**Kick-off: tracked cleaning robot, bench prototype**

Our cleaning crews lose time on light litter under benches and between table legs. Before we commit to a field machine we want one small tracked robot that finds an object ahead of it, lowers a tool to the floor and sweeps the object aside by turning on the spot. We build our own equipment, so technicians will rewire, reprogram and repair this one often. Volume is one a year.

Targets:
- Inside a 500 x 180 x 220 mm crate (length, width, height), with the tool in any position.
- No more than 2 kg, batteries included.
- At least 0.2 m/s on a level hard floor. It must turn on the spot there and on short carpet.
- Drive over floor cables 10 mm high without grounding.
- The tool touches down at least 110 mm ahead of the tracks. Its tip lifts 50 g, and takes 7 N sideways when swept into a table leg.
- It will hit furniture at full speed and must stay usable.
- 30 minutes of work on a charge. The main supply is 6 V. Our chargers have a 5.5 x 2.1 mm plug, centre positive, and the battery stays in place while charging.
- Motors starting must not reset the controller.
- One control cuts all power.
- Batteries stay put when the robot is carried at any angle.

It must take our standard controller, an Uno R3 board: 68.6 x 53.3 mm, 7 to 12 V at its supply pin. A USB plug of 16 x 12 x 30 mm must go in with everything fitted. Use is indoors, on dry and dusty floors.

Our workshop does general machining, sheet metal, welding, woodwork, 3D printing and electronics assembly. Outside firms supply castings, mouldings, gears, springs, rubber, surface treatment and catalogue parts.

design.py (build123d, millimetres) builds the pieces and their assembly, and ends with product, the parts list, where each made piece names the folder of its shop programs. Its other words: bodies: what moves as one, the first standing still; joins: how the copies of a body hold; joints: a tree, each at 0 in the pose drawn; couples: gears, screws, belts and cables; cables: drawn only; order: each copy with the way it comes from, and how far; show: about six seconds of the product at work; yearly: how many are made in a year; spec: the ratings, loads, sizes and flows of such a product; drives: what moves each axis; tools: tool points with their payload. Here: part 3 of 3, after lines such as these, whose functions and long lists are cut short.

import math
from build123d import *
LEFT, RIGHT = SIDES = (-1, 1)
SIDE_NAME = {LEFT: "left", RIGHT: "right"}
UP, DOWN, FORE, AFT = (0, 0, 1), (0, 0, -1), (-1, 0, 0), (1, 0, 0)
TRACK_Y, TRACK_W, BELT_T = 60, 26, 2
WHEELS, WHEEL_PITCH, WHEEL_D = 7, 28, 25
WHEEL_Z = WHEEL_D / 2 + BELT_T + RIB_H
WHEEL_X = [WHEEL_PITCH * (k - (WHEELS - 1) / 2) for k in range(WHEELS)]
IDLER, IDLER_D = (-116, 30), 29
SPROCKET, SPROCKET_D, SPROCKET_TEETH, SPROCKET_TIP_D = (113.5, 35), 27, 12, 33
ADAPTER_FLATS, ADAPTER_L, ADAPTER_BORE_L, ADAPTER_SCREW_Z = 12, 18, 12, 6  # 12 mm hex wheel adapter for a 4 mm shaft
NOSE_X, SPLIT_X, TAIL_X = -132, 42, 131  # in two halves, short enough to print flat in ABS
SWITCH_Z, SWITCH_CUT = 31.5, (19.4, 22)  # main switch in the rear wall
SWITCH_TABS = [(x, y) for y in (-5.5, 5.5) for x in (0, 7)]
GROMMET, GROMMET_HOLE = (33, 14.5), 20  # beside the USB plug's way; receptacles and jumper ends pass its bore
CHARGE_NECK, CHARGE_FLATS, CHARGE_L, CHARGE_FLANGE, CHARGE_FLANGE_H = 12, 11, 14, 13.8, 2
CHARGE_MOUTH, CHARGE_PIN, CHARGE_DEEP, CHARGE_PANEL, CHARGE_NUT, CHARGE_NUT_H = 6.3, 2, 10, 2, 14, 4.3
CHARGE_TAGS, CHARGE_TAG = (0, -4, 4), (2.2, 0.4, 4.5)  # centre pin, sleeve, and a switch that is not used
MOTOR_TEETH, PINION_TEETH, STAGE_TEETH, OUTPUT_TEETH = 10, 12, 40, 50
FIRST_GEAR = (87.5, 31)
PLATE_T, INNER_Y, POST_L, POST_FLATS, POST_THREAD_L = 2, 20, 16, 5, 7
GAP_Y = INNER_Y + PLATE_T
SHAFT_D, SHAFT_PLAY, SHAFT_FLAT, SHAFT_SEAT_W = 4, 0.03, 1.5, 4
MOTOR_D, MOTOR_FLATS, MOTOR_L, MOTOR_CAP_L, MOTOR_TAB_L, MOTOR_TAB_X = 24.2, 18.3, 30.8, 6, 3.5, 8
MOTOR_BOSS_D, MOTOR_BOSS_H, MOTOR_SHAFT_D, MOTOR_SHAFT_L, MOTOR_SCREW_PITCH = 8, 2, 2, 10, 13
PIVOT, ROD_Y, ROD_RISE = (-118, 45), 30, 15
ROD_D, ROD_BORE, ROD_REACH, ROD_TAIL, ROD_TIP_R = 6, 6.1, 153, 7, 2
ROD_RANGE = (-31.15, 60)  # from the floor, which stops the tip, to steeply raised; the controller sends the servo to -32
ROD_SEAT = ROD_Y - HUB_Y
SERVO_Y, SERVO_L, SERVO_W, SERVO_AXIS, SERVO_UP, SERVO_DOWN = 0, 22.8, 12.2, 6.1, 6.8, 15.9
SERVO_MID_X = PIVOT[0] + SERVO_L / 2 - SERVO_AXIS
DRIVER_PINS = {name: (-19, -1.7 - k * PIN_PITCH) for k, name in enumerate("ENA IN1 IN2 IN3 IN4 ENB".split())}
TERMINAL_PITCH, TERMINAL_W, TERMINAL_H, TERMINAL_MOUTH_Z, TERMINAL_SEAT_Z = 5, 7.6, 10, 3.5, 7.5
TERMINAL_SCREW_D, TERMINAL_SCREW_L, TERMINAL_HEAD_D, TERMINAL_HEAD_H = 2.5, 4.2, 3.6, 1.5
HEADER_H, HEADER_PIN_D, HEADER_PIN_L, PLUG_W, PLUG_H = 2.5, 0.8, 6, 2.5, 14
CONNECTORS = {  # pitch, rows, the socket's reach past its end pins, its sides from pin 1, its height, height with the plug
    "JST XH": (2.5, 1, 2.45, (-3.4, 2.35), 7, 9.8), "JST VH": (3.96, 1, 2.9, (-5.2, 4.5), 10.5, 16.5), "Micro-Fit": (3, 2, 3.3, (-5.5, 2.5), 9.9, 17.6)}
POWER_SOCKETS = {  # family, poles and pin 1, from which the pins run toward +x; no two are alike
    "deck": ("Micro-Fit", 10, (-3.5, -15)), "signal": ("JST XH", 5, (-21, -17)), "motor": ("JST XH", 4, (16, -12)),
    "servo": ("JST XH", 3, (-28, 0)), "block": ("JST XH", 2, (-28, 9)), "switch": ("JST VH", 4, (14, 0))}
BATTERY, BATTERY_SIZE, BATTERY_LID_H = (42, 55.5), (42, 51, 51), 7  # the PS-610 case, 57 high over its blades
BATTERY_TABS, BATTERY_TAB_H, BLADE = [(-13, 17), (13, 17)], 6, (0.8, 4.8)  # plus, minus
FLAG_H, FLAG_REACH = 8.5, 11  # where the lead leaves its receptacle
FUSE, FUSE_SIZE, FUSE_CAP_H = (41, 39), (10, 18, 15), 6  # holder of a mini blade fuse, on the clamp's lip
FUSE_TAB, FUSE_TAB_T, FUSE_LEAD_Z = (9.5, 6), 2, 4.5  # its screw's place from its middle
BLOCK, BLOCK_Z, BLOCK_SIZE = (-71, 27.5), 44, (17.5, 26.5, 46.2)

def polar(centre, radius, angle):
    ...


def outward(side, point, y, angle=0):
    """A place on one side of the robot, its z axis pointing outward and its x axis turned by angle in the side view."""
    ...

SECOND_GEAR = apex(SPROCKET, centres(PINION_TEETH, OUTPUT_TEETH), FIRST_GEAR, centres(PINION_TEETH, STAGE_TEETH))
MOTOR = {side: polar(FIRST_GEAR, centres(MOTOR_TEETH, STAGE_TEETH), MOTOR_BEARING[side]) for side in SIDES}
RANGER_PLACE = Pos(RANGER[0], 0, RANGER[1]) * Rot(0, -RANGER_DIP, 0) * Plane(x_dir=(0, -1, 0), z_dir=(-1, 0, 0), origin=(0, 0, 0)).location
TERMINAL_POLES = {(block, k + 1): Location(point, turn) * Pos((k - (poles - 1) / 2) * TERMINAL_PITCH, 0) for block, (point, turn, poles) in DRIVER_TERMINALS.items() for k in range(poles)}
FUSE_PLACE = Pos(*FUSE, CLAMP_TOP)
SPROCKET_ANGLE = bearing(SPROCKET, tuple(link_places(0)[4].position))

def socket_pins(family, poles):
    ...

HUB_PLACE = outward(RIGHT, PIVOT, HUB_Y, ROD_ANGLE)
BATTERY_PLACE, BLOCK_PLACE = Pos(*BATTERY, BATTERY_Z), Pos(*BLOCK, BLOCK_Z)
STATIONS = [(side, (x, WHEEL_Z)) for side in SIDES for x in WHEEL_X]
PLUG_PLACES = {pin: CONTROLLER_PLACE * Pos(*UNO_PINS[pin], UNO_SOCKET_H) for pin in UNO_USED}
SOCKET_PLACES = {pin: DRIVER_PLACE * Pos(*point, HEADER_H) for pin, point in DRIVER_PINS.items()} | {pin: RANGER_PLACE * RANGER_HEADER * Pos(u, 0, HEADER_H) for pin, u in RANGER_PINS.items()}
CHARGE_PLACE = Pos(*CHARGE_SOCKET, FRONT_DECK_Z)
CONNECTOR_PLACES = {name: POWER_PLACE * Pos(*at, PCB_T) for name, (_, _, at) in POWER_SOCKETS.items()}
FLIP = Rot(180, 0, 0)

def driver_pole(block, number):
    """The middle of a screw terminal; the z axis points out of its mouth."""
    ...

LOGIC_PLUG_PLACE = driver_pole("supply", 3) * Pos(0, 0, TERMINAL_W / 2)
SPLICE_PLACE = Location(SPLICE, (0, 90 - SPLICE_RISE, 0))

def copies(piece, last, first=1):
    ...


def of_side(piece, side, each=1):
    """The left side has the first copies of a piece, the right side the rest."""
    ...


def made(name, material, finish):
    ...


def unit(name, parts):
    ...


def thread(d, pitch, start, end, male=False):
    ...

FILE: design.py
def put(names, way, travel=30):
    return {"put": names, "from": list(way), "travel": travel}


ALUMINIUM, BRASS, STEEL, ZINC_SHEET = "aluminium 6061-T6", "brass C360", "free-cutting steel 11SMnPb30", "galvanised steel DX51D"
MOTOR_NAME = "FK-280 brushed DC motor, 6 V, 12000 rpm, stall 0.0136 N m at 3.2 A, with knurled shaft, two M2 front threads, PTC protector and 100 nF"
SHOULDER_SCREW = {"bought": "shoulder screw 4 x 10, M3, 12.9, with a nylon locking patch", "material": "alloy steel 12.9", "grams": 2.1, "threads": [thread(3, 0.5, [0, 0, -1.5], [0, 0, -7], male=True)]}
BUSH = {"bought": "flanged sintered bush 4 x 8 x 4, flange 12 x 2", "material": "sintered bronze SINT-A50, oil-soaked", "finish": "bronze, brass-coloured", "grams": 1.8}
SPACER = {"bought": "round spacer M2.5 x 6, bore 2.7, outside 5, nylon", "material": "pa6", "finish": "black plastic", "grams": 0.1}
STANDARD_PARTS = {  # screws of the running gear, the gearboxes and the rod's hub have a dry nylon locking patch (DIN 267-28); no liquid locker, which cracks ABS
    "ISO7045 M2x4": ["Motor screw", "Foot screw"], "ISO7045 M2.5x6": ["Inner post screw", "Outer post screw"], "ISO7045 M2.5x12": ["Controller screw", "Driver screw"],
    "ISO7045 M3x4": ["Fuse screw"], "ISO7045 M3x5": ["Clamp screw"], "ISO7045 M3x6": ["Base screw", "Holder screw"], "ISO7045 M3x8": ["Hull screw"],
    "ISO7045 M3x10": ["Bracket screw"], "ISO7045 M3x25": ["Tension screw"], "ISO10511 M3": ["Tension nut"],
    "ISO4026 M2.5x3": ["Wheel set screw"], "ISO4026 M3x4": ["Adapter set screw"], "ISO4026 M3x5": ["Rod set screw"],
    "ISO10642 M2.5x10": ["Riser screw"], "ISO10642 M3x8": ["Front deck screw"], "ISO10642 M3x10": ["Short tray screw"], "ISO10642 M3x16": ["Long tray screw"],
    "TAPPING 1.7x6.5": ["Ranger screw"], "TAPPING 2.2x8": ["Servo screw"], "TAPPING 2.2x9.5": ["Rear deck screw"],
    "TAPPING 2.9x9.5": ["Stern screw", "Mount screw", "Power board screw"],
    "ISO2338 2x20": ["Gear pin"], "INSERT M3x4": ["Base insert", "Holder insert"], "INSERT M3x6": ["Axle insert", "Deck insert", "Hull insert"]}

pieces = {
    **made("Hull front", "ABS", "black plastic"), **made("Hull rear", "ABS", "black plastic"), **made("Stern plate", "ABS", "black plastic"),
    **made("Front deck", "aluminium 5052-H32", "aluminium"), **made("Rear deck", "aluminium 5052-H32", "aluminium"), **made("Deck riser", ALUMINIUM, "aluminium"),
    **made("Idler axle", "alloy steel 42CrMo4+QT", "blackened steel"),
    **made("Road wheel", "acetal (POM)", "black plastic"), **made("Idler", "acetal (POM)", "black plastic"), **made("Sprocket", "ABS", "black plastic"),
    **made("Wheel rim", ALUMINIUM, "aluminium"), **made("Idler rim", ALUMINIUM, "aluminium"), **made("Sprocket rim", ALUMINIUM, "aluminium"),
    **made("Gearbox base", ZINC_SHEET, "zinc steel"), **made("Outer plate", ZINC_SHEET, "zinc steel"),
    **made("Left inner plate", ZINC_SHEET, "zinc steel"), **made("Right inner plate", ZINC_SHEET, "zinc steel"),
    **made("Motor pinion", BRASS, "brass"), **made("First pinion", BRASS, "brass"), **made("Second pinion", BRASS, "brass"),
    **made("Stage wheel", "acetal (POM)", "white plastic"), **made("Output wheel", BRASS, "brass"), **made("Output shaft", STEEL, "steel"),
    **made("Servo mount", "ABS", "black plastic"), **made("Ranger holder", "ABS", "black plastic"),
    **made("Rod hub", ALUMINIUM, "aluminium"), **made("Rod", ALUMINIUM, "aluminium"),
    **made("Cable bracket", "steel DC01", "black paint"), **made("Battery clamp", "steel DC01", "black paint"), **made("Battery tray", "ABS", "black plastic"),
    **made("Power board", "FR4", "green plastic"),
    **{part: {"bought": name} for name, parts in STANDARD_PARTS.items() for part in parts},
    "Sprocket screw": {"bought": "ISO7045 M4x8", "finish": "blackened steel"}, "Sprocket washer": {"bought": "ISO7089 M4", "finish": "blackened steel"},
    "Stub axle": SHOULDER_SCREW | {"finish": "zinc steel"}, "Idler screw": SHOULDER_SCREW | {"finish": "blackened steel"},
    "Inner bush": BUSH, "Outer bush": BUSH, "Controller spacer": SPACER, "Driver spacer": SPACER,
    "Grommet": {"bought": "rubber grommet for a 20 mm hole, 20 x 15, 3 mm panel", "material": "rubber", "finish": "black rubber", "grams": 2.17, "flexible": True},
    **unit("spare rubber track for a model tank, endless, 26 wide, 74 links at a pitch of 7.6, 80 Shore A", {"Track": ("rubber NR", "black rubber", 41)}),
    **unit("hexagon standoff M2.5 x 16, female-female, 5 across flats, brass", {"Gearbox post": ("brass", "brass", 2.4)}),
    **unit("12 mm hex wheel adapter for a 4 mm shaft, 18 long, M4 end thread, M3 side thread", {"Wheel adapter": ("aluminium", "aluminium", 5.3)}),
    **unit("screw-on fuse holder with cap and leads, and a 5 A mini blade fuse", {"Fuse holder": ("pa66", "black plastic", 4)}),
    **unit("DC barrel socket, panel 5.5 x 2.1, M12, 24 V 1 A", {
        "Charge socket": ("pa6, glass-filled", "black plastic", 2.01), "Charge contacts": ("brass, nickel-plated", "nickel", 0.4), "Charge nut": ("brass, nickel-plated", "nickel", 2.07)}),
    **{f"{name.title()} {end}": {"bought": f"{family} {kind}, {poles} poles, keyed", "material": "pa66 with tinned brass contacts", "finish": "white plastic", "grams": round(0.025 * poles * CONNECTORS[family][0] ** 2, 1)}
       for name, (family, poles, _) in POWER_SOCKETS.items() for end, kind in (("socket", "upright board header"), ("plug", "crimp housing"))},
    **unit(MOTOR_NAME, {"Motor": ("steel", "zinc steel", 41.5), "Motor shaft": ("steel", "steel", 0.3)}),
    **unit("MG92B metal-gear micro servo with a short two-armed horn, 5 to 6.6 V, 1 A, stall 0.3 N m at 5 V", {"Servo case": ("pa6, glass-filled", "black plastic", 12.7), "Servo output": ("brass", "black plastic", 1.1)}),
    **unit("Arduino Uno R3 controller, 7 to 12 V, 0.5 W", {
        "Controller board": ("FR4", "#17607f plastic", 11), "Controller sockets": ("pa66", "black plastic", 9), "Controller metalwork": ("steel", "nickel", 5)}),
    **unit("L298N dual H-bridge motor driver module, 5 to 35 V, 2 A a channel, logic 5 V 40 mA", {
        "Driver board": ("FR4", "#b5232d plastic", 6), "Driver heat sink": ("aluminium", "black paint", 10), "Driver chips": ("epoxy", "black plastic", 6),
        "Driver terminals": ("pa66", "#2f6bd0 plastic", 2.6), "Terminal screw": ("zinc steel", "zinc steel", 0.2), "Driver capacitors": ("aluminium", "aluminium", 2)}),
    **unit("HC-SR04 ultrasonic ranger, 5 V 15 mA", {"Ranger board": ("FR4", "#1d5fa8 plastic", 4), "Ranger cans": ("aluminium", "aluminium", 4.5)}),
    **unit("sealed lead-acid battery 6 V 1 Ah, case 51 x 42 x 51, 57 over its blades", {"Battery": ("ABS case with cells", "black plastic", 270), "Battery terminals": ("brass", "tin", 1)}),
    **unit("9 V alkaline block battery 6LR61 with snap clip, 0.55 Ah", {"Block battery": ("steel case with cells", "light grey paint", 46), "Block clip": ("pvc", "black plastic", 2.4)}),
    **unit("snap-in rocker switch, 2-pole, 6 A, plain rocker, for a cut-out of 19.2 x 22", {"Switch housing": ("pa66", "black plastic", 4.9), "Switch rocker": ("pa66", "black plastic", 1.6)}),
    **unit("insulated flag receptacle for a 4.8 x 0.8 blade", {"Battery plug": ("brass in pa66", "white plastic", 0.6)}),
    **unit("self-adhesive EPDM foam pad 10 x 14 x 3", {"Clamp pad": ("foam", "black foam", 0.06)}),
    **unit("self-adhesive EPDM foam pad 24 x 9 x 6", {"Block pad": ("foam", "black foam", 0.3)}),
    **unit("jumper wire end, male, 2.54 mm", {"Jumper plug": ("pa66", "black plastic", 0.15)}),
    **unit("jumper wire end, female, 2.54 mm", {"Jumper socket": ("pa66", "black plastic", 0.15)}),
}
for screw, finish in (("Riser screw", "zinc steel"), ("Front deck screw", "zinc steel"), ("Bracket screw", "blackened steel")):
    pieces[screw]["finish"] = finish
pieces["Motor"]["threads"] = [thread(2, 0.4, [0, way * MOTOR_SCREW_PITCH / 2, 0], [0, way * MOTOR_SCREW_PITCH / 2, -3]) for way in (-1, 1)]
pieces["Gearbox post"]["threads"] = [thread(2.5, 0.45, [0, 0, end], [0, 0, abs(end - POST_THREAD_L)]) for end in (0, POST_L)]
pieces["Wheel adapter"]["threads"] = [thread(4, 0.7, [0, 0, ADAPTER_L], [0, 0, ADAPTER_BORE_L]), thread(3, 0.5, [ADAPTER_FLATS / 2, 0, ADAPTER_SCREW_Z], [SHAFT_D / 2, 0, ADAPTER_SCREW_Z])]
pieces["Driver terminals"]["threads"] = [thread(TERMINAL_SCREW_D, 0.45, [x, y, TERMINAL_SEAT_Z], [x, y, TERMINAL_MOUTH_Z]) for x, y, _ in (pole.position for pole in TERMINAL_POLES.values())]
pieces["Terminal screw"]["threads"] = [thread(TERMINAL_SCREW_D, 0.45, [0, 0, TERMINAL_SCREW_L], [0, 0, 0], male=True)]
pieces["Charge socket"]["threads"] = [thread(CHARGE_NECK, 1, [0, 0, -CHARGE_L], [0, 0, 0], male=True)]
pieces["Charge nut"]["threads"] = [thread(CHARGE_NECK, 1, [0, 0, -CHARGE_PANEL - CHARGE_NUT_H], [0, 0, -CHARGE_PANEL])]

bodies = {"frame": ["Hull front-1"], "rod": ["Servo output-1", "Rod hub-1", "Rod-1", "Rod set screw-1"], "rocker": ["Switch rocker-1"]}
joints = [
    {"name": "rod", "type": "hinge", "on": "frame", "moves": "rod", "at": [PIVOT[0], ROD_Y, PIVOT[1]], "axis": [0, 1, 0], "range": list(ROD_RANGE)},
    {"name": "switch", "type": "hinge", "on": "frame", "moves": "rocker", "at": [TAIL_X + 1, 0, SWITCH_Z], "axis": [0, 1, 0], "range": [0, 20], "holds_by": ["Switch rocker-1", "Switch housing-1"]}]
drives = [{"joint": "rod", "by": ["Servo case-1", "Servo output-1"], "rated": 0.1, "peak": 0.3, "speed": 90}]
couples = []
LOGIC_PLUG, SPLICE_PLUG, SPLICE_SOCKET = *copies("Jumper plug", len(PLUG_PLACES) + 2)[-2:], f"Jumper socket-{len(SOCKET_PLACES) + 1}"
joins = [
    *[[name, "Hull front-1", "press"] for name in copies("Holder insert", 2) + copies("Deck insert", 4) + copies("Hull insert", 4)],
    *[[name, "Hull rear-1", "press"] for name in copies("Base insert", 4)],
    *[[name, "Hull front-1" if x < SPLIT_X else "Hull rear-1", "press"] for name, (_, (x, _)) in zip(copies("Axle insert", 2 * WHEELS), STATIONS)],
    *[[name, "Controller sockets-1", "press"] for name in copies("Jumper plug", len(PLUG_PLACES))],
    *[[name, "Driver chips-1" if pin in DRIVER_PINS else "Ranger board-1", "press"] for name, pin in zip(copies("Jumper socket", len(SOCKET_PLACES)), SOCKET_PLACES)],
    *[[name, "Battery terminals-1", "press"] for name in copies("Battery plug", 2)], ["Block clip-1", "Block battery-1", "press"], [SPLICE_PLUG, SPLICE_SOCKET, "press"],
    *[[f"{name.title()} plug-1", f"{name.title()} socket-1", "press"] for name in POWER_SOCKETS],
    *[[f"{name.title()} socket-1", "Power board-1", "solder"] for name in POWER_SOCKETS],
    ["Battery terminals-1", "Battery-1", "glue"],  # potted in, as sold
    ["Block battery-1", "Hull front-1", "rests"],  # the squeezed pads also grip it
    *[[name, "Hull front-1", "glue"] for name in copies("Block pad", 2)], ["Clamp pad-1", "Battery clamp-1", "glue"],
    ["Switch housing-1", "Hull rear-1", "snap"], ["Grommet-1", "Front deck-1", "snap"]]
gearbox_steps, wheel_steps = [], []

for side in SIDES:
    hand, out, inward = SIDE_NAME[side], (0, side, 0), (0, -side, 0)
    one = {piece: of_side(piece, side)[0] for piece in pieces}
    inner = f"{hand.title()} inner plate-1"
    first_wheel, second_wheel = of_side("Stage wheel", side, 2)
    road_wheels = list(zip(of_side("Road wheel", side, WHEELS), of_side("Wheel rim", side, WHEELS), WHEEL_X))
    spinning = {  # name: its axis in the side view and its copies
        f"{hand} sprocket": (SPROCKET, [one[p] for p in ("Output shaft", "Output wheel", "Wheel set screw", "Wheel adapter", "Adapter set screw", "Sprocket", "Sprocket rim", "Sprocket washer", "Sprocket screw")]),
        f"{hand} second gear": (SECOND_GEAR, [one["Second pinion"], second_wheel]),
        f"{hand} first gear": (FIRST_GEAR, [one["First pinion"], first_wheel]),
        f"{hand} rotor": (MOTOR[side], [one["Motor shaft"], one["Motor pinion"]]),
        f"{hand} idler": (IDLER, [one["Idler"], one["Idler rim"]]),
        **{f"{hand} wheel {k}": ((x, WHEEL_Z), [wheel, ring]) for k, (wheel, ring, x) in enumerate(road_wheels, 1)}}
    for name, ((x, z), members) in spinning.items():
        bodies[name] = members
        y = side * (TRACK_Y if "idler" in name or "wheel" in name else GAP_Y + POST_L / 2)
        joints.append({"name": name, "type": "hinge", "on": "frame", "moves": name, "at": [x, y, z], "axis": [0, -1, 0]})
    # Behind the bridge: 154 rpm or 0.23 m/s on the level, 111 rpm at the rated torque, 0.29 N m stalled.
    drives.append({"joint": f"{hand} sprocket", "by": [one["Motor"], one["Motor shaft"]], "rated": 0.1, "peak": 0.25, "speed": 900})
    couples += [
        {"follows": f"{hand} second gear", "drive": f"{hand} sprocket", "ratio": -OUTPUT_TEETH / PINION_TEETH, "between": [one["Second pinion"], one["Output wheel"]]},
        {"follows": f"{hand} first gear", "drive": f"{hand} second gear", "ratio": -STAGE_TEETH / PINION_TEETH, "between": [one["First pinion"], second_wheel]},
        {"follows": f"{hand} rotor", "drive": f"{hand} first gear", "ratio": -STAGE_TEETH / MOTOR_TEETH, "between": [one["Motor pinion"], first_wheel]},
        {"follows": f"{hand} idler", "drive": f"{hand} sprocket", "between": [one["Idler"], one["Sprocket"]], "belt": one["Track"]},
        *[{"follows": f"{hand} wheel {k}", "drive": f"{hand} sprocket", "between": [wheel, one["Sprocket"]], "belt": one["Track"]} for k, (wheel, _, _) in enumerate(road_wheels, 1)]]
    joins += [
        [one["Motor pinion"], one["Motor shaft"], "press"], [first_wheel, one["First pinion"], "press"], [second_wheel, one["Second pinion"], "press"],
        [one["Inner bush"], inner, "press"], [one["Outer bush"], one["Outer plate"], "press"], *[[pin, inner, "glue"] for pin in of_side("Gear pin", side, 2)],
        [one["Idler rim"], one["Idler"], "press"], [one["Sprocket rim"], one["Sprocket"], "glue"], *[[ring, wheel, "press"] for wheel, ring, _ in road_wheels]]
    set_screw_way = outward(side, SPROCKET, 0, SPROCKET_ANGLE).x_axis.direction
    gearbox_steps += [
        {"group": f"{hand} motor", "steps": [{"put": [one["Motor"], one["Motor shaft"]]}, put([one["Motor pinion"]], out)]},
        {"group": f"{hand} first gear", "steps": [{"put": [one["First pinion"]]}, put([first_wheel], inward)]},
        {"group": f"{hand} second gear", "steps": [{"put": [one["Second pinion"]]}, put([second_wheel], inward)]},
        {"group": f"{hand} output", "steps": [{"put": [one["Output shaft"]]}, put([one["Output wheel"]], inward), put([one["Wheel set screw"]], set_screw_way)]},
        {"group": f"{hand} cover", "steps": [{"put": [one["Outer plate"]]}, put([one["Outer bush"]], inward)]},
        {"group": f"{hand} gearbox", "steps": [
            {"put": [inner]}, put([one["Inner bush"], *of_side("Gear pin", side, 2)], out), put([f"@{hand} motor"], inward), put(of_side("Motor screw", side, 2), out),
            put(of_side("Gearbox post", side, 4), out), put(of_side("Inner post screw", side, 4), inward),
            put([f"@{hand} first gear"], out), put([f"@{hand} second gear"], out), put([f"@{hand} output"], out),
            put([f"@{hand} cover"], out, 40), put(of_side("Outer post screw", side, 4), out)]}]
    wheel_steps += [
        put([one["Wheel adapter"]], out), put([one["Adapter set screw"]], set_screw_way, 10),
        put([*of_side("Road wheel", side, WHEELS), one["Idler"], one["Sprocket"]], out), put([*of_side("Wheel rim", side, WHEELS), one["Idler rim"], one["Sprocket rim"]], out),
        put([*of_side("Stub axle", side, WHEELS), one["Idler screw"], one["Sprocket washer"]], out), put([one["Sprocket screw"]], out),
        {"put": [one["Track"]], "in_place": "wound"}]  # the endless track is worked over the wheels with the idler slid back

ranger_way = RANGER_PLACE.z_axis.direction
order = [
    *gearbox_steps,
    {"group": "drive unit", "steps": [{"put": ["Gearbox base-1"]}, *[put([f"@{SIDE_NAME[side]} gearbox"], (0, side, 0), 60) for side in SIDES], put(copies("Foot screw", 4), DOWN)]},
    {"group": "rod drive", "steps": [
        {"put": ["Servo mount-1"]}, put(["Rod hub-1"], (0, 1, 0)),
        {"put": ["Servo case-1", "Servo output-1"], "path": [[0, -3.5, 0], [0, 0, 30]]}, put(copies("Servo screw", 2), (0, -1, 0))]},
    {"group": "clamp", "steps": [{"put": ["Battery clamp-1"]}, put(["Clamp pad-1"], DOWN, 10), put(["Fuse holder-1"], UP), put(["Fuse screw-1"], UP)]},
    {"group": "power board", "steps": [{"put": ["Power board-1"]}, put([f"{name.title()} socket-1" for name in POWER_SOCKETS], UP)]},
    {"group": "deck", "steps": [  # it lifts off as one, with the boards and the battery on it
        {"put": ["Front deck-1"]}, put(["Deck riser-1"], UP), put(["Rear deck-1"], UP), put(copies("Riser screw", 2), UP),
        put(["Grommet-1"], UP),  # it is pinched and folded into its hole
        put(["Charge socket-1", "Charge contacts-1"], UP), put(["Charge nut-1"], DOWN),
        put(copies("Controller spacer", 4) + copies("Driver spacer", 4), UP),
        put(["Controller board-1", "Controller sockets-1", "Controller metalwork-1"], UP),
        put(["Driver board-1", "Driver heat sink-1", "Driver chips-1", "Driver terminals-1", "Driver capacitors-1", *copies("Terminal screw", len(TERMINAL_POLES))], UP),
        put(copies("Controller screw", 4) + copies("Driver screw", 4), UP),
        put(["Battery tray-1"], UP), put(copies("Long tray screw", 2) + copies("Short tray screw", 2), UP), put(["Battery-1", "Battery terminals-1"], UP),
        put(["@clamp"], UP), put(copies("Clamp screw", 2), UP)]},
    {"put": ["Hull front-1"]}, put(copies("Hull insert", 4), AFT), put(["Hull rear-1"], AFT), put(copies("Hull screw", 4), AFT, 100),
    *[put(of_side("Axle insert", side, WHEELS), (0, side, 0)) for side in SIDES], put(copies("Deck insert", 4) + copies("Base insert", 4), UP), put(copies("Holder insert", 2), FORE),
    put(["Stern plate-1"], AFT), put(copies("Stern screw", 2), FORE, 15),
    put(["@drive unit"], UP, 60), put(copies("Base screw", 4), UP, 50), put(["Switch housing-1", "Switch rocker-1"], AFT),
    put(["Idler axle-1"], (0, -1, 0), 120), put(copies("Tension nut", 2), UP), put(copies("Tension screw", 2), FORE), *wheel_steps,
    put(["@power board"], UP, 50), put(copies("Power board screw", 4), UP, 50),
    put(["Ranger holder-1"], FORE), put(copies("Holder screw", 2), FORE), put(["Ranger board-1", "Ranger cans-1"], ranger_way), put(copies("Ranger screw", 4), ranger_way),
    put(["@rod drive"], UP), put(copies("Mount screw", 2), UP), put(["Rod-1"], HUB_PLACE.x_axis.direction), put(["Rod set screw-1"], HUB_PLACE.y_axis.direction),
    put([f"{name.title()} plug-1" for name in POWER_SOCKETS], UP, 50),  # the deck stands beside the hull meanwhile, on the loop of its leads
    put(copies("Block pad", 2), UP), put(["@deck"], UP, 50), put(copies("Front deck screw", 2) + copies("Rear deck screw", 2), UP),
    put(["Cable bracket-1"], UP), put(copies("Bracket screw", 2), UP), put(["Block battery-1", "Block clip-1"], UP), put(copies("Battery plug", 2), UP),
    *[put([name], place.z_axis.direction) for name, place in zip(copies("Jumper plug", len(PLUG_PLACES)), PLUG_PLACES.values())],
    put([LOGIC_PLUG], LOGIC_PLUG_PLACE.z_axis.direction, 10), put([SPLICE_SOCKET], UP), put([SPLICE_PLUG], SPLICE_PLACE.z_axis.direction, 10),
    *[put([name], place.z_axis.direction) for name, place in zip(copies("Jumper socket", len(SOCKET_PLACES)), SOCKET_PLACES.values())]]

# Wiring. A terminal is a place whose z axis points the way the wire leaves it.

SIGNAL_D, POWER_D, SERVO_LEAD_D = 1.3, 1.6, 1.1  # 0.14, 0.5 and 0.1 mm2
MOTOR_LEAD_D = 1.5  # AWG 22, 0.33 mm2, from the motors to their plug: the largest wire that a JST XH contact takes
DRIVER_JUMPERS = [  # from, to, colour, way
    ("D6", "ENB", "#2f7f6c", [(-19, -30, 128), ((22, -28, 147), AFT), (66, -32, 125)]),
    ("D7", "IN1", "black", [(-8, -25, 128), ((33, -17, 151), AFT), (70, -23, 122)]), ("D8", "IN2", "#c9c27a", [(0, -20, 130), ((35, -12, 156), AFT), (69, -23, 128)]),
    ("D9", "IN3", "#d9793c", [(-2, -28, 122), ((32, -26, 143), AFT), (69, -29, 120)]), ("D10", "IN4", "#8a4a4a", [(1, -30, 119), ((33, -32, 140), AFT), (69, -32, 116)])]
RANGER_JUMPERS = [  # from, to, colour, crest, y over the bracket, z in the half twist above the ranger
    ("5V", "VCC", "#3a3f6b", (-54, 10, 113), -5, 73), ("D11", "TRIG", "#4a3a4a", (-42, -17, 105), -7.5, 75),
    ("D12", "ECHO", "black", (-38, -21, 110), -10, 77), ("GND3", "GND", "#39465e", (-34, -29, 112), -12.5, 79)]
HARNESS = [  # the deck's leads run as one bundle: down through the grommet, round a service loop with 130 mm to spare in the hull, to two plugs
    ((*GROMMET, 68), DOWN), ((*GROMMET, 49), DOWN), ((30, 1, 35), (-0.3, -1, -0.3)), ((10, -33, 24), FORE), ((-36, -33, 24), FORE),
    ((-47, -33, 35), UP), ((-36, -33, 46), AFT), ((-23, -23, 46), (0, 1, 0))]
INNER_LANE, OUTER_LANE = 1.5, 3.2  # a lead's lane in the bundle is (radius, angle in the grommet)
CONTROLLER_LEADS = [  # from, colour, way, lane, pin of the signal plug
    ("VIN", "white", [(2, 16, 113), (27, 16, 90)], (OUTER_LANE, 144), 5), ("GND2", "#2f7f6c", [(4, 12, 108), (26, 14, 88)], (OUTER_LANE, 180), 4),
    ("D3", "#2b4f9e", [(-4, -10, 130), (27, 11, 96)], (OUTER_LANE, 216), 3)]
ENABLE_LEADS = [("ENA", "#2b4f9e", [(62, -11, 104), (37, 11, 93)], (INNER_LANE, 288), 1), ("ENB", "white", [(62, -20, 111), (34, 10, 98)], (INNER_LANE, 216), 2)]
SUPPLY_LEADS = [  # driver's pole, colour, way, lane, pin of the deck plug
    (1, "red", [(58, -9, 80), (50, 0, 88), (39, 11, 84)], (OUTER_LANE, 324), 3), (2, "black", [(58, -15, 80), (47, -4, 91), (36, 9, 86)], (OUTER_LANE, 288), 8)]
MOTOR_LEADS = [  # side, driver's pole, colour, way over the deck, lane, pin of the deck plug, pin of the motor plug, way from the motor, motor's tab
    (LEFT, 1, "#2f7f6c", [(82, -48, 70), (62, -45, 69), (42, -27, 78), (33, -5, 89), (32, 9, 83)], (OUTER_LANE, 252), 10, 3, [(60, 11, 45)], (1, FORE)),
    (LEFT, 2, "#4f86c6", [(101, -44, 76), ((115, -41, 77), AFT), (123, -51, 71), ((102, -64, 65), FORE), (64, -54, 68), (39, -29, 78), (29, -4, 94), (30, 11, 88)],
     (INNER_LANE, 144), 9, 4, [(60, 9, 33)], (-1, FORE)),
    (RIGHT, 1, "black", [((76, 9, 81), UP), (62, 15, 95), (42, 16, 88)], (OUTER_LANE, 36), 5, 1, [(85, -12, 52), (66, -7, 52)], (1, (-1, 0, 0.5))),
    (RIGHT, 2, "white", [((71.5, 7.5, 81), UP), (60, 10, 91), (42, 13, 84)], (OUTER_LANE, 0), 4, 2,
     [((89, -15.5, 39), UP), ((89, -15.5, 45), UP), ((82, -15, 52), FORE), (64, -4, 51)], (-1, FORE))]
SWITCH_LEADS = [("red", -3.6), ("red", -1.2), ("orange", 3.6), ("orange", 1.2)]  # colour, y under the motors


def wire(d, colour, first, way, last):
    """A lead from one terminal to another. A point of the way is (x, y, z), or that and its direction."""
    stops = [(first.position, first.z_axis.direction), *[(Vector(p[0]), Vector(p[1])) if len(p) == 2 else (Vector(p), None) for p in way], (last.position, -last.z_axis.direction)]
    through = []
    for k, (point, heading) in enumerate(stops):
        if heading is None:
            heading = (point - stops[k - 1][0]).normalized() + (stops[k + 1][0] - point).normalized()
        through.append(["frame", [round(v, 2) for v in point], [round(v, 3) for v in heading.normalized()]])
    return {"d": d, "finish": f"{colour} plastic", "through": through}


def terminal(point, heading):
    return Plane(point, z_dir=heading).location


def jumper(pin):
    return (PLUG_PLACES | SOCKET_PLACES)[pin] * Pos(0, 0, PLUG_H)


def plug_pole(name, number):
    family, poles, _ = POWER_SOCKETS[name]
    return CONNECTOR_PLACES[name] * Pos(*socket_pins(family, poles)[number - 1], CONNECTORS[family][5])


def in_harness(lane):
    """A lead's way along the bundle, in which it keeps its lane."""
    offset, before, way = Vector(*polar((0, 0), *lane), 0), Vector(DOWN), []
    for point, heading in HARNESS:
        heading = Vector(heading).normalized()
        offset -= (before + heading) * (offset.dot(heading) / (1 + before.dot(heading)))
        way.append((Vector(point) + offset, heading))
        before = heading
    return way


def battery_tab(point):
    return BATTERY_PLACE * Pos(*point, BATTERY_SIZE[2]) * terminal((0, -FLAG_REACH, FLAG_H), (0, -1, 0))


def switch_tab(down, y):
    return terminal((TAIL_X - 19.5, y, SWITCH_Z - down), (-1, 0, -1.1) if down else (-0.6, 0, -1))


def motor_tab(side, way, heading):
    return terminal((MOTOR[side][0], side * (INNER_Y - MOTOR_L - MOTOR_TAB_L + 1), MOTOR[side][1] + way * MOTOR_TAB_X), heading)


def fuse_end(way):
    return FUSE_PLACE * terminal((0, way * FUSE_SIZE[1] / 2, FUSE_LEAD_Z), (0, way, 0))


def to_plug(d, colour, first, way, name, number, bend=6):
    """The lead comes level, and bends down into its pole."""
    pole, last = plug_pole(name, number), way[-1]
    heading = pole.position - Vector(last[0] if len(last) == 2 else last)
    heading = Vector(heading.X, heading.Y, 0).normalized()
    return wire(d, colour, first, [*way, (pole.position + (Vector(UP) - heading) * bend, heading)], pole)


# Rails:
#   6 V, lead-acid battery, 4.6 A at most: 5 A blade fuse on a lead of 20 mm at the plus blade, deck plug, a MOSFET against wrong polarity, first pole of the switch,
#     then the driver's bridges and the servo (5 to 6.6 V), which get 5.4 V or more with everything stalled on a half-full battery.
#   Charging, 6.9 V 0.3 A, with the switch off: socket on the deck, 0.5 A resettable fuse on the power board, then the battery's fused lead. The receptacles stay on their blades.
#   9 V, block battery, 0.11 A: a Schottky diode against a clip that touches the wrong way round, 0.5 A resettable fuse, second pole of the switch, then the controller's VIN.
#   5 V, controller, 55 mA: the ranger and the driver's logic. The driver's own regulator needs 7 V, so its jumper is pulled.
# The deck comes away on two plugs. The switch's leads are soldered to its tabs and sleeved before it is snapped in; their contacts pass under the motors and then go into their plug.
# Loads and signals:
#   left motor, 1.8 A stalled: driver OUT3 and OUT4, set by D6 (ENB), D9 and D10; green and blue leads through the deck plug and the motor plug.
#   right motor, 1.8 A stalled: driver OUT1 and OUT2, set by D5 (ENA), D7 and D8; black and white leads through the same plugs.
#   ENA and ENB are held low by the power board until the controller drives them; their plugs and the 5 V plug take two leads each.
#   servo: pulses from D3, through the signal plug and the power board; its own three-wire lead under the front deck.
#   ranger: D11 (trigger), D12 (echo), 5 V and ground, over the cable bracket.
#   stop: the rocker in the rear wall cuts both supplies; four leads under the motors.
cables = [
    wire(SIGNAL_D, "#2b4f9e", jumper("D5"), [((-33, -27, 122), UP)], SPLICE_PLACE * FLIP * Pos(0, 0, PLUG_H)),
    wire(SIGNAL_D, "#2b4f9e", SPLICE_PLACE * Pos(0, 0, PLUG_H), [(58, -22, 135)], jumper("ENA")),
    *[wire(SIGNAL_D, colour, jumper(source), way, jumper(target)) for source, target, colour, way in DRIVER_JUMPERS],
    *[wire(SIGNAL_D, colour, jumper(source), [crest, ((-106, y, 86), (-1, 0, -0.2)), (-138, -3, z)], jumper(target)) for source, target, colour, crest, y, z in RANGER_JUMPERS],
    wire(SIGNAL_D, "white", jumper("5V"), [((2, 0, 116), (1, -0.6, 0)), (28, -20, 96), (44, -27, 78)], LOGIC_PLUG_PLACE * Pos(0, 0, PLUG_H)),
    *[to_plug(SIGNAL_D, colour, jumper(source), [*way, *in_harness(lane)], "signal", number) for source, colour, way, lane, number in CONTROLLER_LEADS + ENABLE_LEADS],
    wire(POWER_D, "#7a4a8f", battery_tab(BATTERY_TABS[0]), [], fuse_end(1)),
    to_plug(POWER_D, "#7a4a8f", fuse_end(-1), [(39, 19, 123), (34, 17, 95), *in_harness((INNER_LANE, 72))], "deck", 1),
    to_plug(POWER_D, "#2b4f9e", battery_tab(BATTERY_TABS[1]), [((56, 42, 137), (0, -1, 0)), (50, 21, 120), (37, 17, 94), *in_harness((INNER_LANE, 0))], "deck", 6),
    *[to_plug(SIGNAL_D, colour, CHARGE_PLACE * terminal((0, y, 1 - CHARGE_L - CHARGE_TAG[2]), AFT),
              [((-8, 31 + y / 2, 42), AFT), (22, 24 + y / 2, 44), *in_harness((OUTER_LANE, angle))[2:]], "deck", number)
      for colour, y, angle, number in (("red", CHARGE_TAGS[0], 72, 2), ("black", CHARGE_TAGS[1], 108, 7))],
    *[to_plug(POWER_D, colour, driver_pole("supply", pole), [*way, *in_harness(lane)], "deck", number) for pole, colour, way, lane, number in SUPPLY_LEADS],
    *[to_plug(POWER_D, colour, driver_pole(side, pole), [*over, *in_harness(lane)], "deck", number) for side, pole, colour, over, lane, number, _, _, _ in MOTOR_LEADS],
    *[to_plug(MOTOR_LEAD_D, colour, motor_tab(side, *tab), [*under, ((34, 2 * number - 12, 45), FORE)], "motor", number) for side, _, colour, _, _, _, number, under, tab in MOTOR_LEADS],
    *[to_plug(POWER_D, colour, switch_tab(*tab), [((98, lane, 22), FORE), ((64, lane, 22), FORE), (53, lane, 33), ((36, lane + 1, 49), FORE)], "switch", number)
      for number, (tab, (colour, lane)) in enumerate(zip(SWITCH_TABS, SWITCH_LEADS), 1)],
    *[to_plug(SIGNAL_D, colour, terminal((BLOCK[0] + x, BLOCK[1] - 13, BLOCK_Z + BLOCK_SIZE[2] + 3), (0, -1, 0)),
              [(-78 + x, 7, 88), (-86 + x, 16 + x, 75), ((-92.5, 19 + x, 56), DOWN), (-85, 8 + x, 45), (-55, 8 + x, 42)], "block", number)
      for colour, x, number in (("red", -1.2, 1), ("black", 1.2, 2))],
    *[to_plug(SERVO_LEAD_D, colour, terminal((SERVO_MID_X + SERVO_L / 2, SERVO_Y - SERVO_DOWN + 4, PIVOT[1] + z), AFT), [(-64, -6, 43 + z)], "servo", number)
      for colour, z, number in (("brown", -SERVO_LEAD_D, 1), ("red", 0, 2), ("orange", SERVO_LEAD_D, 3))]]

ROD_TIP = list((HUB_PLACE * Pos(ROD_REACH, 0, ROD_SEAT)).position)
product = {
    "name": "Tracked cleaning robot prototype",
    "yearly": 1,
    "pieces": pieces, "bodies": bodies, "joins": joins, "joints": joints, "couples": couples, "drives": drives, "order": order, "cables": cables,
    "tools": [{"on": "Rod-1", "at": ROD_TIP, "payload_kg": 0.05}],
    "show": [
        {"move": {"left sprocket": 540, "right sprocket": 540}, "seconds": 1.5},
        {"move": {"rod": -30}, "seconds": 1},
        {"move": {"left sprocket": 900, "right sprocket": 180}, "seconds": 1.5},
        {"move": {"rod": 55}, "seconds": 1.2},
        {"move": {"left sprocket": 0, "right sprocket": 0, "rod": 0}, "seconds": 1.5}],
    "spec": {
        "grams": 1500, "volts": 6,
        "loads": [{"on": "Rod-1", "newtons": 7, "way": [0, side, 0], "at": ROD_TIP} for side in SIDES]},  # the rod swept into a table's leg
}
